A university laboratory studies whether gecko-like dry adhesives could carry small inspection robots over the outside of spacecraft. It needs a six-legged wall climber to experiment with. The robot hangs on clean, smooth, upright surfaces (glass, whiteboard, painted panel) by dry-adhesive feet and climbs them slowly. It works indoors and carries its controller but no other payload.

The researchers want the first robot in their hands soon, and two a year after that. It is a middle-priced instrument: ordinary bought components are welcome, but a worn motor must not mean scrapping a leg. The host computer must be able to read every driven leg joint's angle.

The robot carries the laboratory's controller module: 86 × 54 mm, 3.3 V, 1.5 W, with two 2 × 33 pin strips at 2.54 mm pitch, 48.26 mm apart. Power and a serial link come over trailing leads. The bench supply's output switch is the emergency stop.

The maker is a small prototype workshop that assembles by hand. It has no budget for production tooling, and can't make structures of tens of microns.

| Item | Target or limit |
|---|---|
| Mass without trailing leads | 700 g at most |
| Room on the wall while climbing, cables included, trailing leads not | 300 × 300 mm |
| Height above the wall, cables included | 110 mm at most |
| Hold on an upright wall | with any one foot off |
| Climbing speed | 1 m an hour or more |
| Travel of each driven leg joint | 100° or more |
| Supply | 6 V, limited to 20 A |
| Motors switched off | stays on the wall for 10 minutes |

---

**What the wall asks of five feet**

I size everything at the 700 g limit, a weight of 6.87 N. With one foot off, each of the other five carries 6.87 / 5 = 1.37 N along the wall.

The weight also tips the body outward. With the mass on the hips' plane, 41 mm from the wall, the moment is 6.87 × 41 = 282 N·mm. Front and rear ankles stand about 207 mm apart, so the upper feet are pulled with 282 / 207 = 1.4 N. If a single front pad of about 540 mm² takes all of it, that is 2.5 kPa.

**Gait, hip and peeling: the three main choices**

The motor is a bought 6 V micro gearmotor, 150:1, 12 × 10 × 24 mm and 10 g. It stalls at 0.18 N·m, and I allow 0.06 N·m continuously. That figure settles most of the layout.

| Choice | Taken | Rejected | Why |
|---|---|---|---|
| Gait | one foot at a time | three feet at a time | On three feet a rear shoulder, 41.8 mm above its ankle, needs 6.87 / 3 × 41.8 = 96 N·mm. On five it needs 57. The speed target doesn't need the faster gait. |
| Hip | gimbal, axes 4 mm apart | two housings side by side | Housings 15 and 14 mm wide put the axes at least 14.5 mm apart. A middle leg loaded straight out to the side then needs 1.37 × 51.7 = 71 N·mm, against 57 with the gimbal. |
| Letting go | free ankle and a motor-driven cam | motor at the ankle | 60 N·mm at the ankle lifts a heel 28 mm away with 2.1 N, and the leg takes the reaction. The cam gives at least 60 / 16.2 = 3.7 N at its tip, and pushes on the wall beside its own pad. |

Each leg therefore has four motors (hip, shoulder, elbow, cam) and one free hinge.

**Torque at each axis**

| Axis | Needed at 700 g | Continuous / stall |
|---|---|---|
| Hip, middle leg straight out | 1.37 N × 41.2 mm = 0.057 N·m | 0.06 / 0.18 |
| Shoulder, rear | 1.37 N × 41.8 mm = 0.057 N·m | 0.06 / 0.18 |
| Elbow, rear, with the tipping moment pressing that foot on the wall | 1.37 N × 28.3 mm + 1.36 N × 15 mm = 0.059 N·m | 0.06 / 0.18 |
| Cam | peel force unknown, to be measured on the bought sheet | at least 3.7 N continuous at the tip |

The margin is thin, so the links stay short: 30 mm from shoulder to elbow, and 30 mm on to the ankle (32 mm on the rear legs). That the motor suffices isn't shown: the sums share the load equally and omit friction and the wires' drag. Before release a motor must hold 0.06 N·m until its heat settles, with its hot-melt glue still firm; otherwise it needs a higher ratio.

**Body between wall and height limit**

The front hips are only 30 mm from the wall. A hip motor reaches 42.6 mm from the hip's plane, so it has to point away from the wall. This sets the robot's height.

Two equal 120 × 112 × 3 mm frames, 17 mm apart, clamp six C-shaped hip mounts. The wall's 1.37 N on an ankle then loads the plates in their own planes, where they are stiff. A rear ankle is 47.7 mm below the upper plate, so the lower plate takes the most, 1.37 × 47.7 / 20 = 3.3 N. The controller lies in the lower frame's opening, on a carrier board hung from four 10 mm spacers.

**One joint, used eighteen times**

The gearbox sits dry in a printed pocket, whose form takes the torque. A nylon hub is bonded on the shaft and epoxied into the driven link. On the other side an acetal stub is pressed into the link. Its 5.96 mm journal runs in a reamed 6 mm bore, and its D-shaped tip turns a hollow-rotor potentiometer, which gives the joint's angle.

The hub's bore fits the shaft closely over 44 % of the circle, where the bond carries 60 / (0.44 × 2π × 1.5² × 6.7) = 1.4 MPa, and 4.3 MPa at stall. Whether cyanoacrylate bears that on nylon must be tried on a sample. A hip's bearings lie some 29 mm apart, and a rear ankle is about 57 mm below the upper one, so the journal sees 1.37 × 57 / 29 = 2.7 N, or 0.3 MPa. Rolling bearings would gain nothing.

**Feet that land, stick and peel**

A front or middle foot has a 20 mm round toe and a narrow heel. A rear foot is a 36 × 16 mm block. Beneath each lies a layer of soft posts, which takes up misalignment, and then the adhesive sheet. The sheet is bought, because its 10 to 20 µm posts are beyond the workshop.

A rubber band holds a free foot on the ankle's heel stop, so its angle is known when it lands. The cam's axis is 10.5 mm above the wall, so its 16.2 mm tip reaches 5.7 mm below the pad and tilts the foot about its toe. Parked, its 7 mm back clears the wall by 3.5 mm. An infrared sensor 1 mm from the cam sees a white patch in that position.

**Making two a year**

| Pieces | Material | Process and what it asks |
|---|---|---|
| Frames | acrylic | laser-cut; flat, all holes through |
| Hip mounts, hip blocks, links, feet, cams, sensor covers | resin | resin printing; motor pockets open upward, except in the feet; bearings and stub seats reamed |
| Hubs | PA6 | milled with stock cutters; relieved corners in the D bore |
| Sensor stubs | acetal | turned in one chucking, flat milled |
| Ankle pins | stainless steel 304 | bent wire, second end bent at assembly |
| Post layers | silicone | cast in a simple two-plate mould |
| Adhesive sheets | silicone | cut from bought sheet |
| Carrier board | FR4 | circuit board, soldered |

Motors, potentiometers, infrared sensors, bands, connectors, ties, screws and the safety line are bought.

**Power and twenty wires to each leg**

All 24 motors stalled draw 24 × 0.7 = 16.8 A. Each has a 1 A fuse. The logic can run from the host's 5 V, so the stop switch cuts the drives and leaves the controller alive.

A leg's wires are tied to the lower frame, so no pull reaches the plug. Fifteen then hang in a free bow round the hip. Most cross the shoulder, elbow and ankle on or near their axes, where motion mainly twists them.

**Assembly and repair**

1. Ream the prints and epoxy the hubs into the links.
2. Build each leg from elbow to hip: link into fork, motor, stub, potentiometer, cover.
3. Fit motor, sensor and cam to the foot, pin the ankle and stretch on the band.
4. Hang the electronics under the lower frame, peg and screw the legs on, then add the upper frame.
5. Plug in and tie the wires, and tie the safety line round both frames. Bond the pads last.

Hot-melt glue holds the motor cans and lets go with alcohol; debonder frees the shaft from a joint's hub. A worn motor should then come out of its pocket. A cam is epoxied on its shaft, so it is replaced with its motor.

**Check against the brief**

| Target | Verdict |
|---|---|
| 700 g | Not shown yet: the mass budget gives 635 g, only 65 g less, so the first robot must be weighed complete |
| 300 × 300 mm | Met: about 255 × 255 mm in the climbing pose, about 265 mm while stepping |
| 110 mm high | Met: about 98 mm, over the rear hip motors' wires |
| Hold with one foot off | To be tested; the pads decide. If they let go, the robot can drop on someone, so a safety line from above is tied round both frames' front rails, and taken in as it climbs but never taut. Before release the line must be tried with a falling 700 g dummy hung by a spare pair of these acrylic frames |
| 1 m an hour | To be tested; I expect 0.4 mm/s, or 1.4 m an hour |
| 100° of joint travel | Partly met: 110° or 135° everywhere, but front hips, front shoulders, and front and middle elbows need other joints moved aside first. Far inward, a front hip also needs the slack safety line held aside, and a rear hip the supply lead. The laboratory must say before release whether that is enough |
| 6 V, 20 A | Met: 16.8 A with every motor stalled, plus about 0.5 A if the logic also draws on this supply. The inlet bears that only briefly, as it is rated at 15 A steady and 30 A peak, so the supply lead has a 10 A fuse at the bench end. Climbing takes about 4.5 A; many motors stalled at once will blow it |
| Ten minutes with motors off | To be tested; there are no brakes, only gear friction. An unpowered gearmotor must resist the elbow's 0.059 N·m; if it slips, the joints need brakes |
| Joint angles readable | Met: 18 potentiometers |
| Controller module | Met in size, pitch, spacing and supply (0.45 A of the converter's 2 A); the pin assignment is to be checked before boards are ordered, and the laboratory asked whether pin 3 of each strip may be clipped as a key |
| Motor change without scrapping a leg | To be tested on a spare joint; if debonder doesn't reach the bond, or harms hub or link, the hub needs a screw instead |
| Cost and first delivery | Not costed or scheduled; parts and hours must be quoted first |

The model shows the safety line's loop round the frames and the robot's end of the supply lead. The rest of both, with the fuse, isn't drawn, nor are the carrier's small components and the cams' white patches.

Weak spots that stay open; the controller must bar the overloads and collisions among them:

- A leg reaching as far toward the wall as its joints allow needs 1.37 × 53 = 73 N·mm at the rear and 1.37 × 58.9 = 81 N·mm in front, above the continuous limit but below stall. The gait avoids it.
- In the climbing pose a front heel is 2 mm from its own hip, so this is the back end of the stride.
- A rear ankle is near its heel stop. A stalled elbow loads the stops to an estimated 26 to 29 MPa, against the resin's 45; to be tested.
- A rear foot turned far inward meets the supply lead. The gait turns the rear hips outward only.
- A front leg turned far inward meets the slack safety line. The gait turns the front hips outward only.
- The board's front screw heads pass about 6 mm from the wall.

design.py (build123d, millimetres) builds the pieces and their assembly, and ends with product, the parts list, where each made piece names the folder of its shop programs. Its other words: bodies: what moves as one, the first standing still; joins: how the copies of a body hold; joints: a tree, each at 0 in the pose drawn; stops: copies that meet at the end of a range; springs: their two ends; cables: drawn only; order: each copy with the way it comes from, and how far; show: about six seconds of the product at work; yearly: how many are made in a year; spec: the ratings, loads, sizes and flows of such a product; drives: what moves each axis; tools: tool points with their payload. Part 1 of 2:

FILE: design.py
"""III, a six-legged climber with dry-adhesive feet.

The wall that it climbs is the plane z = 0; +y is up the wall and the robot's front, +x its right side.
"""

import math
from typing import NamedTuple

from build123d import *


# ---------------------------------------------------------------- links and pose
SHOULDER_OFFSET = 4  # hip axis to shoulder axis
UPPER_L = 30  # shoulder to elbow
LOWER_L = 30  # elbow to ankle, front and middle legs
REAR_LOWER_L = 32
ANKLE_Z = 10.5  # ankle axis above the wall
BODY_Z = 41  # middle of the hips' plane above the wall
BODY_PITCH = 8  # the front hangs closer to the wall than the rear
CAM_PARKED = 30  # the cam's flat flank from the sole's plane: its lobe covers both lenses of the sensor, and still passes under the elbow motor
FRONT_TRAVEL, TRAVEL = 135, 110  # the front shoulders; the other shoulders and every elbow
FRONT_SWING, SWING = 135, 110  # the front hips, and the others
HIP_OUTWARD = 40  # a hip turns this far from its mount toward its own shoulder motor
SIDE_HIP_INWARD = 8  # a middle leg turns this far from straight ahead toward the frame
FRONT_LIFT, HIGHEST_LIFT = 65, 58  # of an upper link above the body's plane: in front, where it comes up to the hip motor, and elsewhere
ELBOW_FOLD = 42  # a lower link folds this far from square toward the hip
ANKLE_TO_HEEL, ANKLE_TO_TOE = 35, 70  # the lower link's lean at the ankle's two stops; the band holds a free foot on the first

# ---------------------------------------------------------------- frames
FRAME_W, FRAME_L, FRAME_T = 120, 112, 3
RAIL = 8
GUSSET_W, GUSSET_L, GUSSET_R = 19, 21, 4
CORNER_R = 1
HOLE_PITCH, FRAME_HOLE = 7, 2.4
RAIL_HOLES = 14
FRAME_TOP, FRAME_GAP = 8, 17  # the upper frame's top above the hips' plane; room between the frames
TAB_TOP = FRAME_TOP - FRAME_T
TAB_BOTTOM = TAB_TOP - FRAME_GAP
FRAME_BOTTOM = TAB_BOTTOM - FRAME_T
HIP_OUT = 21  # hip axis outside the frame's edge
END_HIP_X, SIDE_HIP_Y = 5 * HOLE_PITCH, HOLE_PITCH
SCREW_D, SCREW_L = 2.2, 9.5
SCREW_PILOT, PILOT_DRILL = 1.85, 1.9  # a pilot in a hip mount as it is printed, and the drill that clears it after curing
DOWEL_D, DOWEL_L, FLANGE_W, FLANGE_T = 2, 2.5, 25, 2.5  # two pegs place a hip mount in the lower frame's holes

# ---------------------------------------------------------------- gearmotor, 150:1
MOTOR_W, MOTOR_H = 12, 10
GEARBOX_L, CAN_L, CAP_L = 9, 13.5, 1.5
MOTOR_L = GEARBOX_L + CAN_L + CAP_L
GEAR_PLATE = 0.8
PILOT_D, PILOT_H = 4, 0.7
SHAFT_D, SHAFT_FLAT, SHAFT_L = 3, 1, 9  # a flat is measured from its axis
TAG_X, TAG_L = 4.2, 2  # solder tags on the end cap
SOLDER_D = 1.4  # the bead where a wire meets a tag or pin
BUSH_D = 2.4  # in the end cap's middle

# ---------------------------------------------------------------- what all 18 joints share
GLUE_GAP = 0.1  # on each side of what is glued into a print or a laser-cut hole
BOND_LINE = 0.02  # of cyanoacrylate, all round between a motor's shaft and its hub's D bore
RUN_GAP = 0.25  # between two links
LEAD_IN = 0.3
HOUSING_W, HOUSING_H, HOUSING_L, HOUSING_FLOOR, HOUSING_R = 15, 14, 11, 1.5, 2.5
WINDOW_W, WINDOW_L, WINDOW_AT = 7, 4.5, 4.5  # the gears show through it
HUB_D, HUB_FLAT, HUB_L = 6, 2.5, 7  # a hub takes all of the shaft that stands out of the housing, and its own flat drives the link
BORE_MILL_D = 1.5  # the cutter runs on to both ends of the bore's flat, which clears the shaft's corners
CHEEK = 2.75  # carries the stub's bearing and the potentiometer
BEARING_D, JOURNAL_PLAY = 6, 0.04  # the cheek's bore is reamed H7, and the play comes off the turned journal
PLUG_SEAT, STUB_GRIP, STUB_PLUG, STUB_TIP = 4.5, 0.04, 2.5, 2.6  # the stub's reamed seat in the link, its interference and its two ends
TIP_GRIP = 0.03  # the stub's tip is this much over the potentiometer's D bore, on the round and across the flat
SHAFT_ROOM = 3.4
BOSS_D, BOSS_W = 9, 10  # the driven end of a link
FORK_IN = BOSS_W / 2 + RUN_GAP
FORK_OUT = FORK_IN + CHEEK
POT_W, POT_T, POT_NOSE, POT_TAIL = 12, 2.1, 6, 7.5
POT_BORE, POT_FLAT, ROTOR_D, ROTOR_FLOAT = 4, 1.5, 5, 0.03
POT_PIN_PITCH, POT_PIN_L = 3.5, 1.5  # the pins as clipped after soldering
POT_CORNER = 2.5  # the two bevels beside its nose
POT_SINK = 0.75  # it lies this deep in its cheek, which keeps it from turning
COVER_W, COVER_ROOF, COVER_R, COVER_EDGE = 16, 1, 4, 1.2
COVER_H = POT_T - POT_SINK + COVER_ROOF
COVER_WINDOW_L, COVER_WINDOW_W = 7.5, 5.5

# ---------------------------------------------------------------- hip mount and hip block
MOUNT_W = 13
SPINE_IN, SPINE_T = 14.5, 4.5
ARM_BOTTOM, ARM_T, ARM_R = 18, 4, 4
SENSOR_PAD, PAD_L = 5, 17.4  # the lower arm's reach past the hip axis, and its width there
PAD_BEVEL, COLLAR_BEVEL = 2.2, 1.5  # room for the upper link at the two ends of its lift
BLOCK_BACK, BLOCK_FRONT = 5, SHOULDER_OFFSET + HOUSING_H / 2
BLOCK_TOP, BLOCK_BOTTOM = 14.8, 11.5
OPENING_TOP, OPENING_BOTTOM = 10, 9
BLOCK_R = 2.5
LEDGE_W, LEDGE_T = 8.5, 1  # inside the ring, the hip's hub stops on it

# ---------------------------------------------------------------- upper and lower links
BEAM_W, BEAM_H = 6, 7
WAIST_FROM, WAIST_TO, WAIST_DEPTH = 3, 14, 0.6  # the hollow in the beam's back
BELLY_TO, BELLY_DEPTH = 19.5, 1.2  # the one beneath, which clears the hip's potentiometer at the foot of the lift
ELBOW_L, ELBOW_H, ELBOW_POCKET, ELBOW_ROOF, ELBOW_R = 18, 10, 12, 0.8, 2
NOSE_L = 13  # the beam runs on past the elbow
BEAM_BLEND, NOSE_BLEND = 1, 2  # where the beam meets the elbow's fork, and where it leaves it
SHANK = 5
SLEEVE, SLEEVE_L, SLEEVE_AT = 6.5, 6, 4.6  # the collar above the ankle
CUFF, CUFF_L = 5.6, 4  # the step between collar and shank
EYE_D, EYE_W = 4, 3.5

# ---------------------------------------------------------------- feet
SHEET_T, POST_H, BACKING_T, SOLE_T = 1, 1.5, 1, 2
POST, POST_PITCH = 1, 3
SHEET_RIM = 0.5  # the clear sheet stands out round the sole
SOLE_BOTTOM = SHEET_T + POST_H + BACKING_T - ANKLE_Z  # heights on a foot count from the ankle axis
SOLE_TOP = SOLE_BOTTOM + SOLE_T
TOE_D, TOE_X, HEEL_W, HEEL_X = 20, 5, 10, -27.5
SQUARE_W, SQUARE_X, SQUARE_HEEL = 16, 6.5, -29.5  # the rear sole's width and its two ends
SQUARE_ASIDE = 2.5  # a rear sole and its motor lie this far from the ankle toward the cam
DECK_Z, RAMP_X, RAMP_Z = -3.5, -2, 3  # a rear foot is one block: its top round the ankle, and the ramp from there up to the motor's housing
BAND_WELL = 10  # in that block, round the band's tongue
LUG_D, LUG_W, LUG_BASE_D, LUG_BULGE = 7, 8, 11.5, 0.5
RIB_W, RIB_H = 7, 3.8
HEEL_STOP_L, TOE_STOP_L, STOP_W, STOP_T = 4, 3, 5, 2  # the ankle's stops between the lugs: their reach along the lower link, their width and their thickness at that end
HOOK_Z, HOOK_L, HOOK_SLOT = SOLE_TOP + 2.3, 5, 1.3  # the rib's top is a tongue that the band lies under
HOOK_LIP = 0.8  # it leaves a mouth of 0.5, which the band passes only when it is stretched thin
PIN_D, PIN_HOLE, PIN_TAIL, PIN_BEND_R = 1, 1.3, 1.6, 1
CAM_X, CAM_Z = -20, SOLE_TOP + MOTOR_H / 2
CAM_MOTOR_Y = 10  # the gearbox's face beside the foot's middle
CRADLE_Y0, CRADLE_Y1 = -5, 8  # on a round foot; a square one's housing takes the whole gearbox
CRADLE_TOP = CAM_Z + MOTOR_H / 2 + 1.7
CAM_R, CAM_TIP, CAM_FLANK, CAM_T = 7, 15, (10.5, -2.2), 5
CAM_BOND = 0.15  # of epoxy, all round between the shaft and the cam's D bore, which prints a little small and can't be reamed
CAM_GAP = 1.5  # between the gearbox and the cam
IR_W, IR_H, IR_L, IR_SEAT, IR_LENS_Z = 7, 4, 6, 0.8, 1.5
IR_GAP = 1  # from the lenses to the cam, the distance that the sensor is made for
IR_X, IR_Y = CAM_X - (HOUSING_W - IR_W) / 2, CAM_MOTOR_Y + CAM_GAP - IR_GAP  # flush with the cradle's heel, where it faces the parked cam's lobe
IR_LEAD_X, IR_LEAD_L = 2.2, 2
BAND_W, BAND_T, BAND_X, BAND_AT = 3, 0.8, -10, 18  # its section, and its places on the foot and on the upper link
# Round, when slack. The bands sit at 77, 85 and 47, and stay stretched by 12 to 27 % all through a step: 0.8 to 1.6 N, which holds a free foot on its heel stop.
# On a stuck pad they lift the heel with about 11 N mm, against the 14 N mm with which the robot's weight lifts the toe
BAND_FREE = {"Front": 63, "Middle": 69, "Rear": 38}
BAND_SEAT, SEAT_LIP, SEAT_MOUTH = 1.5, 0.6, 1.6  # the T-slot that keeps a band on its link even when slack: its depth, its lips and the gap between them
REAR_BAND_AT, REAR_SLEEVE_L = 12.5, 11  # the seat from the ankle on a rear lower link, whose collar is longer to take it

# ---------------------------------------------------------------- electronics
SPACER_D, SPACER_L, BOARD_SCREW_D, BOARD_HOLE = 6, 10, 3, 3.2
BOARD_HOLE_X, BOARD_HOLE_Y = 46, 39
BOARD_W, BOARD_L, BOARD_T, BOARD_R = 106, 86, 2, 2
BOARD_TOP = FRAME_BOTTOM - SPACER_L
PITCH = 2.54
PIN_SQUARE, CONTACT = 0.64, 0.6  # a pin, and the spring contact that grips it
MODULE_W, MODULE_L, MODULE_T = 86, 54, 1.6
SOCKET_WAYS, SOCKET_Y, SOCKET_H, STRIP_H = 33, 9.5 * PITCH, 7, 2.5
KEY_PIN = 3  # this spare pin of each strip is clipped and its socket is blind, so that the module goes in one way only
MODULE_Z = SOCKET_H + STRIP_H  # its underside above the carrier
CHIPS = [(3, -1.5, 23, 23, 2.2), (-21, 8, 9, 21, 1.2), (-23, -10, 8, 8, 1.2), (26, 4, 9, 7.5, 1.6), (28, -8.5, 4, 4, 1), (27, -17, 10, 5, 2.5)]  # x, y, width, length, height
CAPACITORS = [(-14, -9), (-14, -13.5), (-14, -18), (-25, -18), (11.5, -18), (-29, 15), (-29, 10.5), (-29, 6), (35, 2), (35, -3)]
RESISTOR_ROWS = [(-1, 17.5, 11), (-2, -19, 6), (17, 12, 2), (18, -4, 2), (-34, -4, 2), (-34, -13, 2)]  # x, y and how many
OSCILLATOR = (27.5, 14, 7, 5, 1.6)
HEADER_WAYS, HEADER_L, HEADER_W, HEADER_H, HEADER_FLOOR = 10, 33.2, 8.9, 9, 2.5
PLUG_L, PLUG_W, PLUG_H, PLUG_KEY = 30.4, 6.1, 14.5, 3.8
RIBBON_SLOT, CONTACT_Z, RELIEF_Z = 1.2, 9.4, 12.8  # the ribbon leaves the contacts inward and folds back under the strain relief
RELIEF_W, PLUG_SEAM = 4, 0.3  # the strain relief's bar, and the seams between it, the cap and the plug's body
END_HEADER_Y, SIDE_HEADER_X = 33, 46.5
JACK_AT, JACK_L, JACK_W, JACK_H, JACK_DEPTH = (-47, 27.5), 10.2, 5.2, 10.4, 5.5  # the motors' XT30 inlet
LINK_AT, LINK_TURN = (-47, -25), -90  # the logic's supply and the serial link to the host; the header's wall faces the module
LINK_PINS = {"VLINK": "#c8281e", "GND": "#1c1b1b", "TX": "#d9b81c", "RX": "#2f7d3a"}  # from pin 1 on, with the wires' colours
LINK_WAYS = len(LINK_PINS)

SUPPLY_VOLTS, SUPPLY_AMPS, LOGIC_VOLTS, MODULE_WATTS = 6, 20, 3.3, 1.5
MOTOR_FUSE_AMPS, LOGIC_FUSE_AMPS = 1, 2  # one fuse for each motor and one for the logic
MOTOR_OHMS, POT_OHMS = 8.6, 10000

WIRE_D, BUNDLE_D, WIRES, LAY = 1.1, 7.5, 20, 28  # a leg's wires, and their twist in degrees from one bend to the next
LOOP_Y, ANKLE_LOOP_Y = 38, 17  # wires cross the axes of shoulder and elbow this far out, past the motors' tags, and the ankle's this far
CAN_TIE = MOTOR_L - 3.5  # from a gearbox's front to the tie on its can
SUPPLY_LEAD_D, LINK_LEAD_D = 4, 2
TIE_X, TIE_Y = (RAIL - FRAME_W) / 2, -4 * HOLE_PITCH  # both leads are tied to the upper frame's left rail here, which relieves their plugs
TIE_W, TIE_T, TIE_HEAD, TIE_BITE = 2.5, 1, 4, 0.2  # the cable tie's strap, its head, and how far it is drawn into the leads' jackets
LEG_TIE_W, LEG_TIE_T, LEG_TIE_HEAD = 1.8, 0.8, 3  # the same of the small tie that holds a leg's bundle on the lower frame
LEG_TIE_SPAN = 5.6  # inside its strap, where that passes through two of the rail's holes
SAFETY_W, SAFETY_T = 5, 1  # the safety line is a flat braid, so that its loop stays clear of a front leg turned inward

BOTTOM = (Align.CENTER, Align.CENTER, Align.MIN)
TOP = (Align.CENTER, Align.CENTER, Align.MAX)


# ================================================================ shared sketches and features
def d_section(diameter, flat):
    """A circle with a flat toward +x."""
    with BuildSketch() as section:
        Circle(diameter / 2)
        with Locations((flat + diameter / 2, 0)):
            Rectangle(diameter, diameter, mode=Mode.SUBTRACT)
    return section.sketch


def can_section(gap=0.0):
    """The motor's flat-sided can."""
    with BuildSketch() as section:
        Circle(MOTOR_W / 2 + gap)
        Rectangle(2 * MOTOR_W, MOTOR_H + 2 * gap, mode=Mode.INTERSECT)
    return section.sketch


def lead_in(mouth, diameter):
    """Chamfers the mouth of a bore; the plane's z points out of it."""
    with Locations(mouth):
        Cone(diameter / 2, diameter / 2 + LEAD_IN, LEAD_IN, align=TOP, mode=Mode.SUBTRACT)


def hub_seat(mouth):
    """The D-shaped seat into which a hub is epoxied; its flat is toward the plane's x."""
    extrude(mouth * d_section(HUB_D + 2 * GLUE_GAP, HUB_FLAT + GLUE_GAP), amount=-HUB_L, mode=Mode.SUBTRACT)
    extrude(mouth * d_section(HUB_D + 2 * (GLUE_GAP + LEAD_IN), HUB_FLAT + GLUE_GAP + LEAD_IN), amount=-LEAD_IN, taper=45, mode=Mode.SUBTRACT)


def stub_seat(mouth, depth):
    """The reamed seat of a stub's plug. The stub's shoulder stops on the face round it."""
    with Locations(mouth):
        Cylinder(PLUG_SEAT / 2, depth, align=TOP, mode=Mode.SUBTRACT)
    lead_in(mouth, PLUG_SEAT)


def motor_pocket(face, depth):
    """The pocket for a 12 x 10 gearbox whose inner end lies in the plane."""
    with Locations(face):
        Box(MOTOR_W + 2 * GLUE_GAP, MOTOR_H + 2 * GLUE_GAP, depth, align=BOTTOM, mode=Mode.SUBTRACT)
    with BuildSketch(face.offset(depth)) as mouth:
        Rectangle(MOTOR_W + 2 * (GLUE_GAP + LEAD_IN), MOTOR_H + 2 * (GLUE_GAP + LEAD_IN))
    extrude(mouth.sketch, amount=-LEAD_IN, taper=45, mode=Mode.SUBTRACT)


def motor_housing(inner, bevel=0):
    """A gearmotor's housing. The plane is its face toward the driven link; z points to the motor, x along the motor's width.
    The gearbox goes in dry and the pocket's form takes its torque. Behind its back plate the pocket's corners stay open round the closed can,
    and are filled with hot-melt glue once the motor is home."""
    face = inner.offset(HOUSING_FLOOR)
    with BuildSketch(inner) as outline:
        RectangleRounded(HOUSING_W, HOUSING_H, HOUSING_R)
    extrude(Pos(inner.z_dir * bevel) * outline.sketch, amount=HOUSING_FLOOR + HOUSING_L - bevel)
    if bevel:
        with BuildSketch(inner) as collar:
            RectangleRounded(HOUSING_W - 2 * bevel, HOUSING_H - 2 * bevel, HOUSING_R - bevel)
        loft([collar.sketch, Pos(inner.z_dir * bevel) * outline.sketch])
    motor_pocket(face, HOUSING_L)
    with Locations(inner):
        Cylinder(PILOT_D / 2 + GLUE_GAP, HOUSING_FLOOR, align=BOTTOM, mode=Mode.SUBTRACT)
    with Locations(face.offset(WINDOW_AT)):
        Box(WINDOW_W, HOUSING_H, WINDOW_L, mode=Mode.SUBTRACT)


def pot_outline(gap=0.0, longer=0.0):
    """A potentiometer seen along its axis, its pins toward +x; longer draws out that end."""
    with BuildSketch() as outline:
        with Locations((-POT_NOSE - gap, 0)):
            Rectangle(POT_NOSE + POT_TAIL + 2 * gap + longer, POT_W + 2 * gap, align=(Align.MIN, Align.CENTER))
        chamfer(outline.vertices().group_by(Axis.X)[0], POT_CORNER)
    return outline.sketch


def cover_outline():
    """It ends with the potentiometer's nose and tail."""
    with BuildSketch() as outline, Locations((-POT_NOSE, 0)):
        RectangleRounded(POT_NOSE + POT_TAIL, COVER_W, COVER_R, align=(Align.MIN, Align.CENTER))
    return outline.sketch


def sensor_cheek(outer):
    """The stub's plain bearing and the recess for the potentiometer and its pins. The plane is the cheek's outside; x points to the pins."""
    extrude(outer * pot_outline(RUN_GAP, POT_PIN_L), amount=-POT_SINK, mode=Mode.SUBTRACT)
    with Locations(outer):
        Cylinder(BEARING_D / 2, CHEEK, align=TOP, mode=Mode.SUBTRACT)
    lead_in(outer.offset(-POT_SINK), BEARING_D)


def link_boss(along):
    """The driven end of a link, about y: the hub's seat at +y, with its flat along the link, and the stub's at -y."""
    with Locations(Plane.XZ):
        Cylinder(BOSS_D / 2, BOSS_W)
    hub_seat(Plane((0, BOSS_W / 2, 0), along, (0, 1, 0)))
    stub_seat(BOSS_STUB, BOSS_W)


def band_seat():
    """The T-slot for a band, with its floor on the x axis. The band is folded lengthwise to pass the lips."""
    with BuildSketch() as seat:
        Rectangle(BAND_W + 2 * RUN_GAP, BAND_SEAT - SEAT_LIP, align=(Align.CENTER, Align.MIN))
        Rectangle(SEAT_MOUTH, BAND_SEAT, align=(Align.CENTER, Align.MIN))
    return seat.sketch


def sole_outline(square, rim=0.0):
    """A sole seen from the wall, the ankle's axis on y and the toe toward +x."""
    with BuildSketch() as sole:
        if square:
            with Locations(((SQUARE_HEEL + SQUARE_X) / 2, 0)):
                RectangleRounded(SQUARE_X - SQUARE_HEEL + 2 * rim, SQUARE_W + 2 * rim, CORNER_R + rim)
        else:
            with Locations((TOE_X, 0)):
                Circle(TOE_D / 2 + rim)
            with Locations(((HEEL_X + TOE_X) / 2, 0)):
                RectangleRounded(TOE_X - HEEL_X + 2 * rim, HEEL_W + 2 * rim, CORNER_R + rim)
            fillet(sole.vertices().filter_by_position(Axis.X, TOE_X - TOE_D / 2 - rim, TOE_X), 4 - rim)
    return sole.sketch


def swing_room(half, start, end, reach):
    """What a bar of that half-thickness sweeps as it turns about the origin between two angles."""
    fan = [start + (end - start) * k / 4 for k in range(5)]
    at = lambda r, angle: Vector(r, 0).rotate(Axis.Z, angle)
    with BuildSketch() as room:
        Polygon(at(half, start - 90), at(half, start - 90) + at(reach, start), *[at(reach + half, a) for a in fan],
                at(half, end + 90) + at(reach, end), at(half, end + 90), align=None)
        Circle(half)
    return room.sketch


def pin_grid(ways, rows=2):
    """The contacts of a connector at 2.54 mm pitch, its length along x."""
    return GridLocations(PITCH, PITCH, ways, rows)


# ================================================================ frame
BOARD_HOLES = [(i * BOARD_HOLE_X, j * BOARD_HOLE_Y) for i in (1, -1) for j in (1, -1)]


def make_frame():
    with BuildPart() as frame:
        with BuildSketch() as plate:
            RectangleRounded(FRAME_W, FRAME_L, CORNER_R)
            with BuildSketch(mode=Mode.SUBTRACT) as opening:
                Rectangle(FRAME_W - 2 * RAIL, FRAME_L - 2 * GUSSET_L)
                Rectangle(FRAME_W - 2 * GUSSET_W, FRAME_L - 2 * RAIL)
                fillet([v for v in opening.vertices() if abs(v.X) < FRAME_W / 2 - RAIL - 1 and abs(v.Y) < FRAME_L / 2 - RAIL - 1], GUSSET_R)
                fillet([v for v in opening.vertices() if any(math.isclose(abs(v.X), FRAME_W / 2 - a) and math.isclose(abs(v.Y), FRAME_L / 2 - b)
                                                             for a, b in ((RAIL, GUSSET_L), (GUSSET_W, RAIL)))], FRAME_T / 2)
            with GridLocations(HOLE_PITCH, FRAME_L - RAIL, RAIL_HOLES, 2):
                Circle(FRAME_HOLE / 2, mode=Mode.SUBTRACT)
            with GridLocations(FRAME_W - RAIL, HOLE_PITCH, 2, RAIL_HOLES):
                Circle(FRAME_HOLE / 2, mode=Mode.SUBTRACT)
            with Locations(*BOARD_HOLES):
                Circle(BOARD_HOLE / 2, mode=Mode.SUBTRACT)
        extrude(plate.sketch, amount=FRAME_T)
    return frame.part


# ================================================================ legs
MOUNT_SCREWS = [(-HIP_OUT - RAIL / 2, s * HOLE_PITCH / 2) for s in (1, -1)]
HIP_HOUSING = Plane.XY.offset(BLOCK_TOP + RUN_GAP)
HIP_CHEEK = Plane((0, 0, -BLOCK_BOTTOM - RUN_GAP - CHEEK), (-1, 0, 0), (0, 0, -1))  # its pins face the frame, out of the upper link's way
SHOULDER_CHEEK = Plane((SHOULDER_OFFSET, -FORK_OUT, 0), (-1, 0, 0), (0, -1, 0))
ELBOW_CHEEK = Plane((UPPER_L, -FORK_OUT, 0), (0, 0, 1), (0, -1, 0))
BLOCK_STUB = Plane((0, 0, -BLOCK_BOTTOM), (1, 0, 0), (0, 0, -1))
BOSS_STUB = Plane.XZ.offset(BOSS_W / 2)


def make_hip_mount():
    """The C that carries a hip: motor above, potentiometer below. The hip axis is z; the frame lies at -x."""
    back, top, bottom = -SPINE_IN - SPINE_T, ARM_BOTTOM + ARM_T, HIP_CHEEK.origin.Z
    wall, edge = -MOTOR_W / 2, RUN_GAP - HIP_OUT
    with BuildPart() as mount:
        with BuildSketch(Plane.XZ) as side:
            Polygon((-HIP_OUT - RAIL, TAB_TOP), (-HIP_OUT - RAIL, TAB_BOTTOM), (edge, TAB_BOTTOM), (edge, bottom), (0, bottom), (0, bottom + CHEEK),
                    (-SPINE_IN, bottom + CHEEK), (-SPINE_IN, ARM_BOTTOM), (wall, ARM_BOTTOM), (wall, top), (back, top), (back, TAB_TOP), align=None)
            for corner, radius in (((back, top), ARM_R + ARM_T), ((-SPINE_IN, ARM_BOTTOM), ARM_R), ((-SPINE_IN, bottom + CHEEK), 2), ((back, TAB_TOP), 1.5)):
                fillet(side.vertices().sort_by_distance(corner)[0], radius)
        extrude(amount=MOUNT_W / 2, both=True)
        with BuildSketch(Plane.YZ.offset(-POT_TAIL)), Locations((0, bottom)):
            Trapezoid(PAD_L, CHEEK, math.degrees(math.atan2(CHEEK, PAD_BEVEL)), align=(Align.CENTER, Align.MIN))
        extrude(amount=POT_TAIL + SENSOR_PAD)
        motor_housing(HIP_HOUSING, COLLAR_BEVEL)
        gearbox_front = HIP_HOUSING.origin.Z + HOUSING_FLOOR
        for s, sill in ((1, gearbox_front + WINDOW_AT - WINDOW_L / 2), (-1, top + LEAD_IN)):  # outboard window, and inboard over the arm
            with Locations((s * HOUSING_W / 2, 0, sill)):
                Box(HOUSING_W / 2, WINDOW_W, gearbox_front + GEARBOX_L - sill, align=BOTTOM, mode=Mode.SUBTRACT)
        sensor_cheek(HIP_CHEEK)
        with Locations((-HIP_OUT - RAIL / 2, 0, TAB_BOTTOM)):
            Box(RAIL, FLANGE_W, FLANGE_T, align=BOTTOM)
            with GridLocations(0, 3 * HOLE_PITCH, 1, 2):
                Cylinder(DOWEL_D / 2, DOWEL_L, align=TOP)
        chamfer(mount.edges().filter_by(GeomType.CIRCLE).filter_by(lambda e: math.isclose(e.radius, DOWEL_D / 2)).group_by(Axis.Z)[0], LEAD_IN)
        for face in (Plane.XY.offset(TAB_TOP), Plane((0, 0, TAB_BOTTOM), (1, 0, 0), (0, 0, -1))):
            with Locations(face), Locations(*MOUNT_SCREWS):
                CounterSinkHole(SCREW_PILOT / 2, FRAME_HOLE / 2, FRAME_GAP / 2, 90)
    return mount.part


def make_left_hip_block():
    """The gimbal ring between hip and shoulder, with the shoulder motor on the leg's left. The hip axis is z."""
    with BuildPart() as block:
        with Locations(((BLOCK_FRONT - BLOCK_BACK) / 2, 0, (BLOCK_TOP - BLOCK_BOTTOM) / 2)):
            Box(BLOCK_FRONT + BLOCK_BACK, 2 * FORK_OUT, BLOCK_TOP + BLOCK_BOTTOM)
        fillet(block.edges().filter_by(Axis.Y), BLOCK_R)
        with Locations((0, 0, (OPENING_TOP - OPENING_BOTTOM) / 2)):
            Box(4 * BLOCK_FRONT, 2 * FORK_IN, OPENING_TOP + OPENING_BOTTOM, mode=Mode.SUBTRACT)
        with Locations((-BLOCK_BACK, 0, OPENING_TOP)):
            Box(LEDGE_W, 2 * FORK_IN, OPENING_TOP - BLOCK_TOP + HUB_L + LEDGE_T, align=(Align.MIN, Align.CENTER, Align.MAX))
        room = swing_room(BEAM_H / 2 + RUN_GAP, FRONT_LIFT - FRONT_TRAVEL, FRONT_LIFT, UPPER_L)  # for the upper link
        extrude(Plane((SHOULDER_OFFSET, 0, 0), (1, 0, 0), (0, -1, 0)) * room, amount=BEAM_W / 2 + RUN_GAP, both=True, mode=Mode.SUBTRACT)
        motor_housing(Plane((SHOULDER_OFFSET, FORK_IN, 0), (0, 0, 1), (0, 1, 0)))
        with Locations((SHOULDER_OFFSET, FORK_IN + HOUSING_FLOOR + WINDOW_AT + 1.5, HOUSING_W / 2)):
            Box(WINDOW_W, 1, HOUSING_W / 2, mode=Mode.SUBTRACT)  # slit over the gears
        sensor_cheek(SHOULDER_CHEEK)
        Cylinder(SHAFT_ROOM / 2, BLOCK_TOP, align=BOTTOM, mode=Mode.SUBTRACT)
        hub_seat(Plane.XY.offset(BLOCK_TOP))
        stub_seat(BLOCK_STUB, BLOCK_BOTTOM - OPENING_BOTTOM)
    return block.part


def make_right_hip_block():
    with BuildPart() as block:
        add(make_left_hip_block())
        mirror(about=Plane.XZ, mode=Mode.REPLACE)
    return block.part


def make_left_upper_link():
    """Shoulder boss at the origin, elbow fork along +x, open toward the wall; the elbow motor is on the leg's left."""
    with BuildPart() as link:
        with BuildSketch(Plane.XZ):
            RectangleRounded(UPPER_L + NOSE_L, BEAM_H, 1, align=(Align.MIN, Align.CENTER))
            for s, end, depth in ((1, WAIST_TO, WAIST_DEPTH), (-1, BELLY_TO, BELLY_DEPTH)):
                with BuildLine():
                    ends = (WAIST_FROM, s * BEAM_H / 2), (end, s * BEAM_H / 2)
                    SagittaArc(*ends, -s * depth)
                    Line(*ends)
                make_face(mode=Mode.SUBTRACT)
            with Locations((BAND_AT, BEAM_H / 2 - BAND_SEAT)):
                add(band_seat(), mode=Mode.SUBTRACT)
        extrude(amount=BEAM_W / 2, both=True)
        link_boss((1, 0, 0))
        with BuildSketch(Plane.XZ.offset(FORK_OUT)) as fork:
            with Locations((UPPER_L, ELBOW_ROOF / 2)):
                Rectangle(ELBOW_L, ELBOW_H + ELBOW_ROOF)
            fillet(fork.vertices().group_by(Axis.Y)[-1], ELBOW_R)
            fillet(fork.vertices().group_by(Axis.Y)[0], ELBOW_R / 2)
        extrude(amount=-FORK_OUT - FORK_IN - HOUSING_FLOOR)
        for x, radius in ((UPPER_L - ELBOW_L / 2, BEAM_BLEND), (UPPER_L + ELBOW_L / 2, NOSE_BLEND)):
            fillet([e for e in link.edges().filter_by(Axis.Z) if math.isclose(e.center().X, x) and math.isclose(abs(e.center().Y), BEAM_W / 2)], radius)
        extrude(ELBOW_CHEEK * cover_outline(), amount=-CHEEK)
        with Locations((UPPER_L, 0, BOSS_D / 2 + LEAD_IN)):
            Box(ELBOW_POCKET, 2 * FORK_IN, 2 * ELBOW_H, align=TOP, mode=Mode.SUBTRACT)
        room = swing_room(SHANK / 2 + RUN_GAP, -90 - ELBOW_FOLD, TRAVEL - 90 - ELBOW_FOLD, LOWER_L)  # for the lower link
        extrude(Plane((UPPER_L, 0, 0), (1, 0, 0), (0, -1, 0)) * room, amount=BEAM_W / 2, both=True, mode=Mode.SUBTRACT)
        motor_housing(Plane((UPPER_L, FORK_IN, 0), (1, 0, 0), (0, 1, 0)))
        sensor_cheek(ELBOW_CHEEK)
    return link.part


def make_right_upper_link():
    with BuildPart() as link:
        add(make_left_upper_link())
        mirror(about=Plane.XZ, mode=Mode.REPLACE)
    return link.part


def lower_link(length, banded=False):
    """Elbow boss at the origin, ankle eye along -z. A rear one carries its foot's band, in a seat on either face, so that it fits both sides."""
    with BuildPart() as link:
        Box(SHANK, SHANK, length - SLEEVE_AT, align=TOP)
        with Locations((0, 0, SLEEVE_AT - length)):
            Box(SLEEVE, SLEEVE, REAR_SLEEVE_L if banded else SLEEVE_L, align=BOTTOM)
            Box(CUFF, CUFF, SLEEVE_L + CUFF_L, align=BOTTOM)
        chamfer(link.edges().filter_by(Axis.Z), 0.5)
        if banded:
            with BuildSketch(Plane.XZ), Locations((0, REAR_BAND_AT - length)), PolarLocations(SLEEVE / 2 - BAND_SEAT, 2):
                add(band_seat(), rotation=-90)
            extrude(amount=SLEEVE / 2, both=True, mode=Mode.SUBTRACT)
        with BuildSketch(Plane.XZ), Locations((0, -length)):
            Circle(EYE_D / 2)
            Rectangle(EYE_D, SLEEVE_AT, align=(Align.CENTER, Align.MIN))
            Circle(PIN_HOLE / 2, mode=Mode.SUBTRACT)
        extrude(amount=EYE_W / 2, both=True)
        link_boss((0, 0, -1))
    return link.part


def make_lower_link():
    return lower_link(LOWER_L)


def make_rear_lower_link():
    return lower_link(REAR_LOWER_L, banded=True)


def make_hub():
    """Nylon sleeve for a 3 mm D shaft, which enters at z = 0. It is bonded to the shaft with cyanoacrylate, and epoxied into its link"""
    with BuildPart() as hub:
        extrude(d_section(HUB_D, HUB_FLAT), amount=-HUB_L)
        with BuildSketch():
            add(d_section(SHAFT_D + 2 * BOND_LINE, SHAFT_FLAT + BOND_LINE))
            with Locations((SHAFT_FLAT + BOND_LINE - BORE_MILL_D / 2, 0)):
                SlotCenterToCenter(2 * SHAFT_FLAT, BORE_MILL_D, rotation=90)
        extrude(amount=-HUB_L, mode=Mode.SUBTRACT)
        Cone(0, SHAFT_D / 2 + LEAD_IN, SHAFT_D / 2 + LEAD_IN, align=TOP, mode=Mode.SUBTRACT)
    return hub.part


JOURNAL_L = RUN_GAP + CHEEK - POT_SINK - GLUE_GAP


def make_sensor_stub():
    """A joint's second journal, of acetal. Its plug passes freely through the cheek and is pressed into the link up to the shoulder.
    The potentiometer's 4 mm D bore is a light press on its tip, so the rotor follows the link without lost motion.
    The journal bears after 0.02 of side shift, which the rotor's float in its case takes up."""
    with BuildPart() as stub:
        Cylinder((PLUG_SEAT + STUB_GRIP) / 2, STUB_PLUG, align=TOP)
        Cylinder((BEARING_D - JOURNAL_PLAY) / 2, JOURNAL_L, align=BOTTOM)
        with BuildSketch(Plane.XY.offset(JOURNAL_L)):
            add(d_section(POT_BORE + TIP_GRIP, POT_FLAT + TIP_GRIP / 2), rotation=180)
        extrude(amount=STUB_TIP)
        ends = stub.faces().filter_by(Plane.XY).sort_by(Axis.Z)
        chamfer(ends[0].edges() + ends[-1].edges(), LEAD_IN)
    return stub.part


def make_sensor_cover():
    """The low, rounded hood over a potentiometer, whose flanks and bevels place it. The stub centres the potentiometer before the two are glued."""
    with BuildPart() as cover:
        extrude(cover_outline(), amount=COVER_H)
        fillet(cover.edges().group_by(Axis.Z)[-1], COVER_EDGE)
        extrude(pot_outline(2 * GLUE_GAP), amount=POT_T - POT_SINK, mode=Mode.SUBTRACT)
        with BuildSketch():
            RectangleRounded(COVER_WINDOW_W, COVER_WINDOW_L, 1)
        extrude(amount=COVER_H, mode=Mode.SUBTRACT)
    return cover.part


# ================================================================ feet
def foot(square, hand):
    """Sole, ankle lugs and the cam motor's cradle. The ankle axis is y; hand 1 has the cam on the left."""
    aside, wall = SQUARE_ASIDE * square, CAM_X + HOUSING_W / 2
    y0, y1 = (aside - SQUARE_W / 2, aside + CAM_MOTOR_Y) if square else (CRADLE_Y0, CRADLE_Y1)
    with BuildPart() as shoe:
        sole = Plane((0, aside, SOLE_BOTTOM)) * sole_outline(square)
        if square:
            extrude(sole, amount=DECK_Z - SOLE_BOTTOM)
            with BuildSketch(Plane.XZ.offset(-y0)):
                Polygon((wall, DECK_Z), (RAMP_X, DECK_Z), (wall, RAMP_Z), align=None)
            extrude(amount=-SQUARE_W)
            with Locations((wall, BAND_WELL / 2, SOLE_TOP)):
                Box(-wall - LUG_D / 2, SQUARE_W, CRADLE_TOP - SOLE_TOP, align=(Align.MIN, Align.MAX, Align.MIN), mode=Mode.SUBTRACT)
            with Locations((0, BAND_WELL / 2, DECK_Z)):
                Box(LUG_D, SQUARE_W, RAMP_Z - DECK_Z, align=(Align.CENTER, Align.MAX, Align.MIN), mode=Mode.SUBTRACT)
        else:
            extrude(sole, amount=SOLE_T)
            with BuildSketch(Plane.XZ):  # the dome under the lugs
                with BuildLine():
                    rim, crown = (LUG_BASE_D / 2, SOLE_TOP), (LUG_D / 2, -EYE_D / 2 - RUN_GAP)
                    SagittaArc(crown, rim, LUG_BULGE)
                    Polyline(rim, (0, rim[1]), (0, crown[1]), crown)
                make_face()
            revolve(axis=Axis.Z)
        with Locations((CAM_X / 2, 0, SOLE_TOP)):
            Box(-CAM_X, RIB_W, RIB_H, align=BOTTOM)
        with BuildSketch(Plane.XZ):  # each of the ankle's stops is a buttress that stands on the sole
            for s, lean, length in ((-1, ANKLE_TO_HEEL, HEEL_STOP_L), (1, ANKLE_TO_TOE, TOE_STOP_L)):
                root, tip, back = (Vector(s * (EYE_D / 2 + depth), along).rotate(Axis.Z, -s * lean) for depth, along in ((0, 0), (0, length), (STOP_T, length)))
                Polygon(root, tip, back, (back.X, SOLE_TOP), (root.X, SOLE_TOP), align=None)
        extrude(amount=STOP_W / 2, both=True)
        with BuildSketch(Plane.XZ):
            Circle(LUG_D / 2)
            Rectangle(LUG_D - 2, -SOLE_TOP, align=(Align.CENTER, Align.MAX))
            Circle(PIN_HOLE / 2, mode=Mode.SUBTRACT)
        extrude(amount=LUG_W / 2, both=True)
        for s in (1, -1):
            lead_in(Plane((0, s * LUG_W / 2, 0), (1, 0, 0), (0, s, 0)), PIN_HOLE)
        stops = swing_room(EYE_D / 2, 90 - ANKLE_TO_TOE, 90 + ANKLE_TO_HEEL, LUG_D)  # the slot's ends stop the ankle
        extrude(Plane.XZ * stops, amount=EYE_W / 2 + RUN_GAP, both=True, mode=Mode.SUBTRACT)
        with Locations(Plane.XZ):
            Cylinder(EYE_D / 2 + RUN_GAP, EYE_W + 2 * RUN_GAP, mode=Mode.SUBTRACT)

        cradle = Plane((CAM_X, y0, CAM_Z), (1, 0, 0), (0, 1, 0))
        with Locations((CAM_X, (y0 + y1) / 2, SOLE_BOTTOM)):
            Box(HOUSING_W, y1 - y0, CRADLE_TOP - SOLE_BOTTOM, align=BOTTOM)
        fillet(shoe.edges().filter_by(Axis.Y).group_by(Axis.Z)[-1], 1.5)
        extrude(cradle.offset(-MOTOR_L / 2) * can_section(GLUE_GAP), amount=MOTOR_L, mode=Mode.SUBTRACT)
        shoulder = aside + CAM_MOTOR_Y - GEARBOX_L  # the gearbox's back plate seats here
        motor_pocket(cradle.offset(shoulder - y0), y1 - shoulder)
        with Locations((IR_X, aside + IR_Y - IR_L / 2, CRADLE_TOP)):
            Box(IR_W + 2 * GLUE_GAP, IR_L, IR_SEAT, align=TOP, mode=Mode.SUBTRACT)
        with BuildSketch(Plane.XZ), Locations((wall, HOOK_Z)):
            Rectangle(HOOK_L + HOOK_SLOT, HOOK_SLOT, align=(Align.MIN, Align.MAX))
            with Locations((HOOK_L, 0)):
                Rectangle(HOOK_SLOT, RIB_H, align=(Align.MIN, Align.MIN))
                Rectangle(HOOK_LIP, HOOK_LIP, align=(Align.MAX, Align.MAX), mode=Mode.SUBTRACT)
        extrude(amount=RIB_W / 2, both=True, mode=Mode.SUBTRACT)
        if hand < 0:
            mirror(about=Plane.XZ, mode=Mode.REPLACE)
    return shoe.part


def make_left_round_foot():
    return foot(False, 1)


def make_right_round_foot():
    return foot(False, -1)


def make_left_square_foot():
    return foot(True, 1)


def make_right_square_foot():
    return foot(True, -1)


def post_places(square):
    """The posts that stand wholly on a sole."""
    inside = sole_outline(square, -POST * 0.8).face()
    rows, first = (5, SQUARE_HEEL + POST_PITCH / 2) if square else (7, HEEL_X + POST)
    grid = [(first + POST_PITCH * i, (j - (rows - 1) / 2) * POST_PITCH) for i in range(15) for j in range(rows)]
    return [p for p in grid if inside.is_inside((*p, 0))]


def post_layer(square):
    """The soft layer that takes up the misalignment between sole and wall; its posts point to -z."""
    with BuildPart() as layer:
        extrude(sole_outline(square), amount=-BACKING_T)
        with Locations(Plane.XY.offset(-BACKING_T)), Locations(*post_places(square)):
            Box(POST, POST, POST_H, align=TOP)
    return layer.part


def adhesive_sheet(square):
    with BuildPart() as sheet:
        extrude(sole_outline(square, SHEET_RIM), amount=SHEET_T)
    return sheet.part


def make_round_post_layer():
    return post_layer(False)


def make_square_post_layer():
    return post_layer(True)


def make_round_adhesive_sheet():
    return adhesive_sheet(False)


def make_square_adhesive_sheet():
    return adhesive_sheet(True)


def make_cam():
    """The peeling cam: its spiral flank levers the heel off the wall. Its D bore is epoxied on the motor's shaft.
    Parked, its inner face shows both lenses of the infrared sensor a patch of matt white paint, 7 x 4, which isn't drawn"""
    with BuildPart() as cam:
        with BuildSketch() as outline:
            with BuildLine():
                ThreePointArc((0, CAM_R), (-CAM_R, 0), (0, -CAM_R))
                ThreePointArc((0, -CAM_R), CAM_FLANK, (CAM_TIP, CAM_R))
                Line((CAM_TIP, CAM_R), (0, CAM_R))
            make_face()
            fillet(outline.vertices().sort_by(Axis.X)[-1], 0.8)
            add(d_section(SHAFT_D + 2 * CAM_BOND, SHAFT_FLAT + CAM_BOND), mode=Mode.SUBTRACT)
        extrude(amount=CAM_T)
        for mouth in (Plane.XY.offset(CAM_T), -Plane.XY):
            lead_in(mouth, SHAFT_D + 2 * CAM_BOND)
    return cam.part


def ankle_pin(closed):
    """A wire along y with one end bent over, or with both."""
    y, r = (LUG_W + PIN_D) / 2 - PIN_BEND_R, PIN_BEND_R
    with BuildPart() as pin:
        with BuildLine() as path:
            Line((r + PIN_TAIL, -y - r), (r, -y - r))
            RadiusArc((r, -y - r), (0, -y), r)
            if closed:
                Line((0, -y), (0, y))
                RadiusArc((0, y), (r, y + r), r)
                Line((r, y + r), (r + PIN_TAIL, y + r))
            else:
                Line((0, -y), (0, y + math.pi / 2 * r + PIN_TAIL))
        with BuildSketch(Plane((r + PIN_TAIL, -y - r, 0), z_dir=(1, 0, 0))):
            Circle(PIN_D / 2)
        sweep(path=path.wire())
    return pin.part


def make_ankle_pin():
    return ankle_pin(True)


def make_elastic_band(leg):
    """A rubber band as it sits: through the link's T-slot, down both sides and under the foot's tongue. In the foot's coordinates."""
    link, neck = leg.foot.inverse() * leg.band, Pos(BAND_X, 0, 0)
    link_w, hug = (SLEEVE, BAND_SEAT) if leg.rear else (BEAM_W, BEAM_H / 2)
    rise = SOLE_TOP + RIB_H if leg.rear else CRADLE_TOP + 0.5  # on the round feet it bends over the cradle's edge
    with BuildPart() as band:
        with BuildSketch(Plane(neck * Plane.YZ.location)) as under, Locations((0, rise)):
            Rectangle(RIB_W + 2 * BAND_T, rise - HOOK_Z + BAND_T, align=(Align.CENTER, Align.MAX))
            fillet(under.vertices().group_by(Axis.Y)[0], BAND_T)
            Rectangle(RIB_W, rise - HOOK_Z, align=(Align.CENTER, Align.MAX), mode=Mode.SUBTRACT)
        extrude(amount=BAND_W / 2, both=True)
        for s in (1, -1):
            with BuildSketch(Plane(neck * Pos(0, s * (RIB_W + BAND_T) / 2, rise)), Plane(link * Pos(0, s * (link_w + BAND_T) / 2, -hug))):
                Rectangle(BAND_W, BAND_T)
            loft(ruled=True)
        with BuildSketch(Plane(link * Plane.YZ.location)) as over, Locations((0, -hug)):
            Rectangle(link_w + 2 * BAND_T, hug + BAND_T, align=(Align.CENTER, Align.MIN))
            fillet(over.vertices().group_by(Axis.Y)[-1], BAND_T)
            Rectangle(link_w, hug, align=(Align.CENTER, Align.MIN), mode=Mode.SUBTRACT)
        extrude(amount=BAND_W / 2, both=True)
    return band.part


# ================================================================ bought: drives and sensors
def make_gearbox():
    """Three brass plates, their posts and the middle gears. Its front is z = 0 and the shaft points to +z."""
    with BuildPart() as box:
        with Locations(*[(0, 0, -z) for z in (0, (GEARBOX_L - GEAR_PLATE) / 2, GEARBOX_L - GEAR_PLATE)]):
            Box(MOTOR_W, MOTOR_H, GEAR_PLATE, align=TOP)
        with Locations((4.7, -3.7), (-4.7, 3.7)):
            Cylinder(1, GEARBOX_L, align=TOP)
        for x, y, z in ((-2.9, -2, -5.3), (2.9, 2, -5.3), (-2.9, -2, -7.1), (2.9, 2, -6.9)):
            with Locations((x, y, z)):
                Cylinder(2.6, 0.7, align=TOP)
        with Locations((-2.9, -2, -GEARBOX_L), (2.9, 2, -GEARBOX_L)):
            Cylinder(1, GEARBOX_L / 2, align=BOTTOM)
        with Locations((-4.3, -1.6)):
            Cylinder(1.1, GEARBOX_L / 2, align=TOP)  # the last pinion
        Cylinder(PILOT_D / 2, PILOT_H, align=BOTTOM)
        Cylinder(SHAFT_D / 2 + 0.03, GEARBOX_L + GEAR_PLATE, mode=Mode.SUBTRACT)
    return box.part


def make_motor_can():
    with BuildPart() as can:
        extrude(Plane.XY.offset(-GEARBOX_L) * can_section(), amount=-CAN_L)
        with Locations((0, 0, -GEARBOX_L - CAN_L / 2)), GridLocations(3.5, MOTOR_H, 2, 2):
            Box(0.8, 0.4, 5, mode=Mode.SUBTRACT)  # dents that hold the magnets
        with Locations((0, 0, -GEARBOX_L - CAN_L)):
            Cylinder(BUSH_D / 2, CAP_L + 0.8, align=TOP)  # the armature's rear bush
    return can.part


def make_motor_cap():
    with BuildPart() as cap:
        extrude(Plane.XY.offset(-MOTOR_L) * can_section(), amount=CAP_L)
        with Locations((0, 0, -MOTOR_L)):
            Cylinder(2.5, 1, align=TOP)
        Cylinder(BUSH_D / 2, MOTOR_L + TAG_L, align=TOP, mode=Mode.SUBTRACT)
    return cap.part


def make_motor_tags():
    """The end cap's two tags, with their solder."""
    with BuildPart() as tags:
        with GridLocations(2 * TAG_X, 0, 2, 1):
            with Locations((0, 0, -MOTOR_L)):
                Box(0.4, 1.6, TAG_L, align=TOP)
            with Locations((0, 0, -MOTOR_L - 0.6 * TAG_L)):
                Sphere(SOLDER_D / 2, rotation=(0, 90, 0))
    return tags.part

def make_motor_shaft():
    with BuildPart() as shaft:
        with Locations((0, 0, -GEARBOX_L / 2)):
            Cylinder(SHAFT_D / 2, GEARBOX_L / 2 + PILOT_H + 0.2, align=BOTTOM)
        extrude(d_section(SHAFT_D, SHAFT_FLAT), amount=SHAFT_L)
        chamfer(shaft.faces().sort_by(Axis.Z)[-1].edges(), 0.2)
        with Locations((0, 0, -GEAR_PLATE - 0.1)):
            Cylinder(3.4, 2, align=TOP)  # the output gear
    return shaft.part


def make_potentiometer():
    """Its back lies on z = 0 and its pins point to +x. Its 333 degree track is at mid-travel when the rotor's flat faces away from the pins."""
    with BuildPart() as case:
        with BuildSketch() as outline:
            add(pot_outline())
            fillet(outline.vertices().group_by(Axis.X)[-1], 0.8)
            Circle(ROTOR_D / 2 + ROTOR_FLOAT, mode=Mode.SUBTRACT)
            with Locations((-POT_NOSE - 0.5, 0)):
                Circle(1.1, mode=Mode.SUBTRACT)  # index notch
        extrude(amount=POT_T)
        with Locations((POT_TAIL - 1.4, 0, POT_T)), GridLocations(0, POT_PIN_PITCH / 2, 1, 2):
            Box(0.8, 0.8, 0.5, align=TOP, mode=Mode.SUBTRACT)  # recesses over the contacts
    return case.part


def make_potentiometer_pins():
    """Its three pins, with their solder."""
    with BuildPart() as pins:
        with Locations((POT_TAIL, 0, POT_T / 2)), GridLocations(0, POT_PIN_PITCH, 1, 3):
            Box(POT_PIN_L / 2, 0.8, 0.3, align=(Align.MIN, Align.CENTER, Align.CENTER))
            with Locations((POT_PIN_L - SOLDER_D / 2, 0, 0)):
                Sphere(SOLDER_D / 2, rotation=(0, 90, 0))
    return pins.part


def make_potentiometer_rotor():
    with BuildPart() as rotor:
        Cylinder(ROTOR_D / 2, POT_T - GLUE_GAP, align=BOTTOM)
        extrude(d_section(POT_BORE, POT_FLAT), amount=POT_T, mode=Mode.SUBTRACT)
    return rotor.part


def make_infrared_sensor():
    """It stands on z = 0 and looks along +y from y = 0."""
    with BuildPart() as sensor:
        with Locations((0, -IR_L / 2, 0)):
            Box(IR_W, IR_L, IR_H, align=BOTTOM)
        fillet(sensor.edges().filter_by(Axis.Y).group_by(Axis.Z)[-1], 1)
        with Locations(Plane((0, 0, IR_LENS_Z), (1, 0, 0), (0, 1, 0))), GridLocations(IR_W / 2, 0, 2, 1):
            Cylinder(0.9, 0.6, align=TOP, mode=Mode.SUBTRACT)  # emitter and detector
        with Locations((0, -IR_L - IR_LEAD_L / 2, IR_H / 2)), GridLocations(IR_LEAD_X, 0, 3, 1):
            Box(0.5, IR_LEAD_L, 0.5)
    return sensor.part


# ================================================================ electronics
# Where the carrier's connectors stand: x, y and the turn of their length from x. A header's key faces outward.
HEADERS = {"front left": (-14, END_HEADER_Y, 180), "front right": (22, END_HEADER_Y, 180),
           "middle left": (-SIDE_HEADER_X, 2.5, -90), "middle right": (SIDE_HEADER_X, 0, 90),
           "rear left": (-14, -END_HEADER_Y, 0), "rear right": (22, -END_HEADER_Y, 0)}
SOCKETS = [(0, SOCKET_Y), (0, -SOCKET_Y)]


def make_carrier_board():
    """The bare board: the bridges lie under the module, and their drivers, the converters and the regulator on the underside"""
    with BuildPart() as board:
        with BuildSketch():
            RectangleRounded(BOARD_W, BOARD_L, BOARD_R)
            with Locations(*BOARD_HOLES):
                Circle(BOARD_HOLE / 2, mode=Mode.SUBTRACT)
            with Locations(JACK_AT), Locations(*JACK_PINS):
                Circle(JACK_HOLE / 2, mode=Mode.SUBTRACT)
        extrude(amount=BOARD_T)
    return board.part


def contact_places():
    """The contacts of one of the module's strips, without the key. Pin 1 is at -x, +y, pin 2 across from it."""
    return [(((pin - 1) // 2 - (SOCKET_WAYS - 1) / 2) * PITCH, (pin % 2 - 0.5) * PITCH) for pin in range(1, 2 * SOCKET_WAYS + 1) if pin != KEY_PIN]


def make_module_socket():
    """Socket strip 2 x 33 at 2.54 mm pitch with one blind contact; its solder tails aren't drawn"""
    with BuildPart() as socket:
        Box(SOCKET_WAYS * PITCH, 2 * PITCH, SOCKET_H, align=BOTTOM)
        with Locations((0, 0, SOCKET_H)), Locations(*contact_places()):
            Box(CONTACT, PIN_SQUARE + 0.06, 5, align=TOP, mode=Mode.SUBTRACT)
    return socket.part


def make_fpga_module():
    """The module's board with its two pin strips; its underside is z = 0."""
    with BuildPart() as module:
        with BuildSketch():
            RectangleRounded(MODULE_W, MODULE_L, 1)
        extrude(amount=MODULE_T)
        with GridLocations(0, 2 * SOCKET_Y, 1, 2):
            Box(SOCKET_WAYS * PITCH, 2 * PITCH, STRIP_H, align=TOP)
    return module.part


def make_module_metal():
    """The module's pins, capacitors and oscillator."""
    with BuildPart() as metal:
        with GridLocations(0, 2 * SOCKET_Y, 1, 2):
            with Locations((0, 0, -STRIP_H)), Locations(*contact_places()):
                Box(PIN_SQUARE, PIN_SQUARE, 4.5, align=TOP)
            with Locations((0, 0, MODULE_T)), pin_grid(SOCKET_WAYS):
                Box(1.2, 1.2, 0.8, align=BOTTOM)
        with Locations(*[(x, y, MODULE_T) for x, y in CAPACITORS]):
            Box(3.2, 2.5, 1.6, align=BOTTOM)
        with Locations((*OSCILLATOR[:2], MODULE_T)):
            Box(*OSCILLATOR[2:], align=BOTTOM)
    return metal.part


def make_module_chips():
    with BuildPart() as chips:
        for x, y, *size in CHIPS:
            with Locations((x, y, MODULE_T)):
                Box(*size, align=BOTTOM)
        for x, y, count in RESISTOR_ROWS:
            with Locations((x, y, MODULE_T)), pin_grid(count, 1):
                Box(1, 2, 0.6, align=BOTTOM)
    return chips.part


def make_leg_header():
    """Box header 2 x 10 to IEC 60603-13, its key slot at -y; its pins aren't drawn"""
    with BuildPart() as header:
        Box(HEADER_L, HEADER_W, HEADER_H, align=BOTTOM)
        with Locations((0, 0, HEADER_FLOOR)):
            Box(PLUG_L + 0.2, PLUG_W + 0.2, HEADER_H, align=BOTTOM, mode=Mode.SUBTRACT)
            with Locations((0, -HEADER_W / 2, 0)):
                Box(PLUG_KEY + 0.4, HEADER_W, HEADER_H, align=BOTTOM, mode=Mode.SUBTRACT)
    return header.part


def make_leg_plug():
    """Ribbon plug 2 x 10 to IEC 60603-13 with its strain relief."""
    with BuildPart() as plug:
        Box(PLUG_L, PLUG_W, PLUG_H, align=BOTTOM)
        with Locations((0, -PLUG_W / 2, 0)):
            Box(PLUG_KEY, 1.6, HEADER_H - HEADER_FLOOR, align=BOTTOM)
        with Locations((0, 0, RELIEF_Z), (0, 1, CONTACT_Z)):
            Box(HEADER_WAYS * PITCH + 0.6, PLUG_W, RIBBON_SLOT, mode=Mode.SUBTRACT)
        with Locations((0, RELIEF_W, RELIEF_Z)):  # the ribbon's fold shows beside the bar
            Box(HEADER_WAYS * PITCH + 0.6, PLUG_W, PLUG_H - RELIEF_Z, align=BOTTOM, mode=Mode.SUBTRACT)
        with BuildSketch(*[Plane.XY.offset(z - RIBBON_SLOT / 2) for z in (CONTACT_Z, RELIEF_Z)]):
            Rectangle(PLUG_L, PLUG_W)
            Rectangle(PLUG_L - 2 * PLUG_SEAM, PLUG_W - 2 * PLUG_SEAM, mode=Mode.SUBTRACT)
        extrude(amount=PLUG_SEAM, mode=Mode.SUBTRACT)
    return plug.part


def xt30_section(inset=0.0):
    """An XT30's keyed outline: two corners of the minus end, at -y, are cut off."""
    with BuildSketch() as section:
        Rectangle(JACK_W - 2 * inset, JACK_L - 2 * inset)
        chamfer(section.vertices().group_by(Axis.Y)[0], 1.4 - inset / 2)
    return section.sketch


JACK_WALL, JACK_PINS, JACK_PIN_D, JACK_HOLE = 0.6, [(0, -2.5), (0, 2.5)], 2, 1.8
SUPPLY_GRIP_H, SUPPLY_PLUG_H = 7, 20


def make_supply_socket():
    """Upright XT30 for boards"""
    with BuildPart() as socket:
        extrude(xt30_section(), amount=JACK_H)
        extrude(Plane.XY.offset(JACK_H) * xt30_section(JACK_WALL), amount=-JACK_DEPTH, mode=Mode.SUBTRACT)
        with Locations((0, 0, JACK_H - JACK_DEPTH)), Locations(*JACK_PINS):
            Cylinder(JACK_PIN_D / 2, JACK_DEPTH - 1, align=BOTTOM)
    return socket.part


def make_supply_plug():
    """XT30 plug with a shrunk boot over its solder cups; its grip stands on z = 0."""
    with BuildPart() as plug:
        extrude(xt30_section(JACK_WALL + 0.05), amount=-JACK_DEPTH)
        with Locations(*JACK_PINS):
            Cylinder(JACK_PIN_D / 2 - 0.02, JACK_DEPTH, align=TOP, mode=Mode.SUBTRACT)
        extrude(xt30_section(), amount=SUPPLY_GRIP_H)
        with BuildSketch(Plane.XY.offset(SUPPLY_GRIP_H)):
            Ellipse(JACK_W / 2 - 0.2, JACK_L / 2 - 0.5)
        with BuildSketch(Plane.XY.offset(SUPPLY_PLUG_H)):
            Circle(SUPPLY_LEAD_D / 2 + 0.3)
        loft()
    return plug.part


LINK_PLUG_W, LINK_PLUG_H, LINK_WALL, LINK_RIB = 4, 13, 1, 0.8


def make_link_header():
    """Polarised header 1 x 4 at 2.54 mm pitch; its back wall, at +y, lets the plug in one way only. Pin 1 is at +x"""
    with BuildPart() as header:
        Box(LINK_WAYS * PITCH, LINK_PLUG_W + 2 * LINK_WALL, STRIP_H, align=BOTTOM)
        with Locations((0, (LINK_PLUG_W + LINK_WALL) / 2 + 0.05, 0)):
            Box((LINK_WAYS - 1) * PITCH, LINK_WALL - 0.1, STRIP_H + 8, align=BOTTOM)
        with pin_grid(LINK_WAYS, 1):
            Box(PIN_SQUARE, PIN_SQUARE, STRIP_H + 6, align=BOTTOM)
    return header.part


def make_link_plug():
    """Crimp plug whose two ribs straddle the header's wall; a rib on its front keeps it from going in turned round."""
    with BuildPart() as plug:
        Box(LINK_WAYS * PITCH, LINK_PLUG_W, LINK_PLUG_H, align=BOTTOM)
        ribs = [(s * (LINK_WAYS * PITCH - LINK_RIB) / 2, LINK_PLUG_W / 2) for s in (1, -1)]
        with Locations(*ribs, (0, -LINK_PLUG_W / 2)):
            Box(LINK_RIB, 2 * LINK_WALL, LINK_PLUG_H / 2, align=BOTTOM)
        with pin_grid(LINK_WAYS, 1):
            Box(CONTACT, PIN_SQUARE + 0.06, 6.5, align=BOTTOM, mode=Mode.SUBTRACT)
    return plug.part


# ================================================================ bought: fasteners
def make_pan_screw(d, length, head_d, head_h):
    with BuildPart() as screw:
        Cylinder(head_d / 2, head_h, align=BOTTOM)
        fillet(screw.edges().sort_by(Axis.Z)[-1], head_h / 2)
        Cylinder(d / 2, length, align=TOP)
        with Locations((0, 0, head_h)), PolarLocations(0, 2, angular_range=180):
            Box(head_d / 2, d / 4, head_h * 0.6, align=TOP, mode=Mode.SUBTRACT)
    return screw.part


def make_lock_nut(d, flats, height, overall):
    with BuildPart() as nut:
        with BuildSketch():
            RegularPolygon(flats / 2, 6, major_radius=False)
        extrude(amount=height)
        Cylinder(flats / 2 - 0.15, overall, align=BOTTOM)
        Hole(d / 2)
    return nut.part


def make_spacer():
    with BuildPart() as spacer:
        Cylinder(SPACER_D / 2, SPACER_L, align=BOTTOM)
        Hole(BOARD_SCREW_D / 2)
    return spacer.part
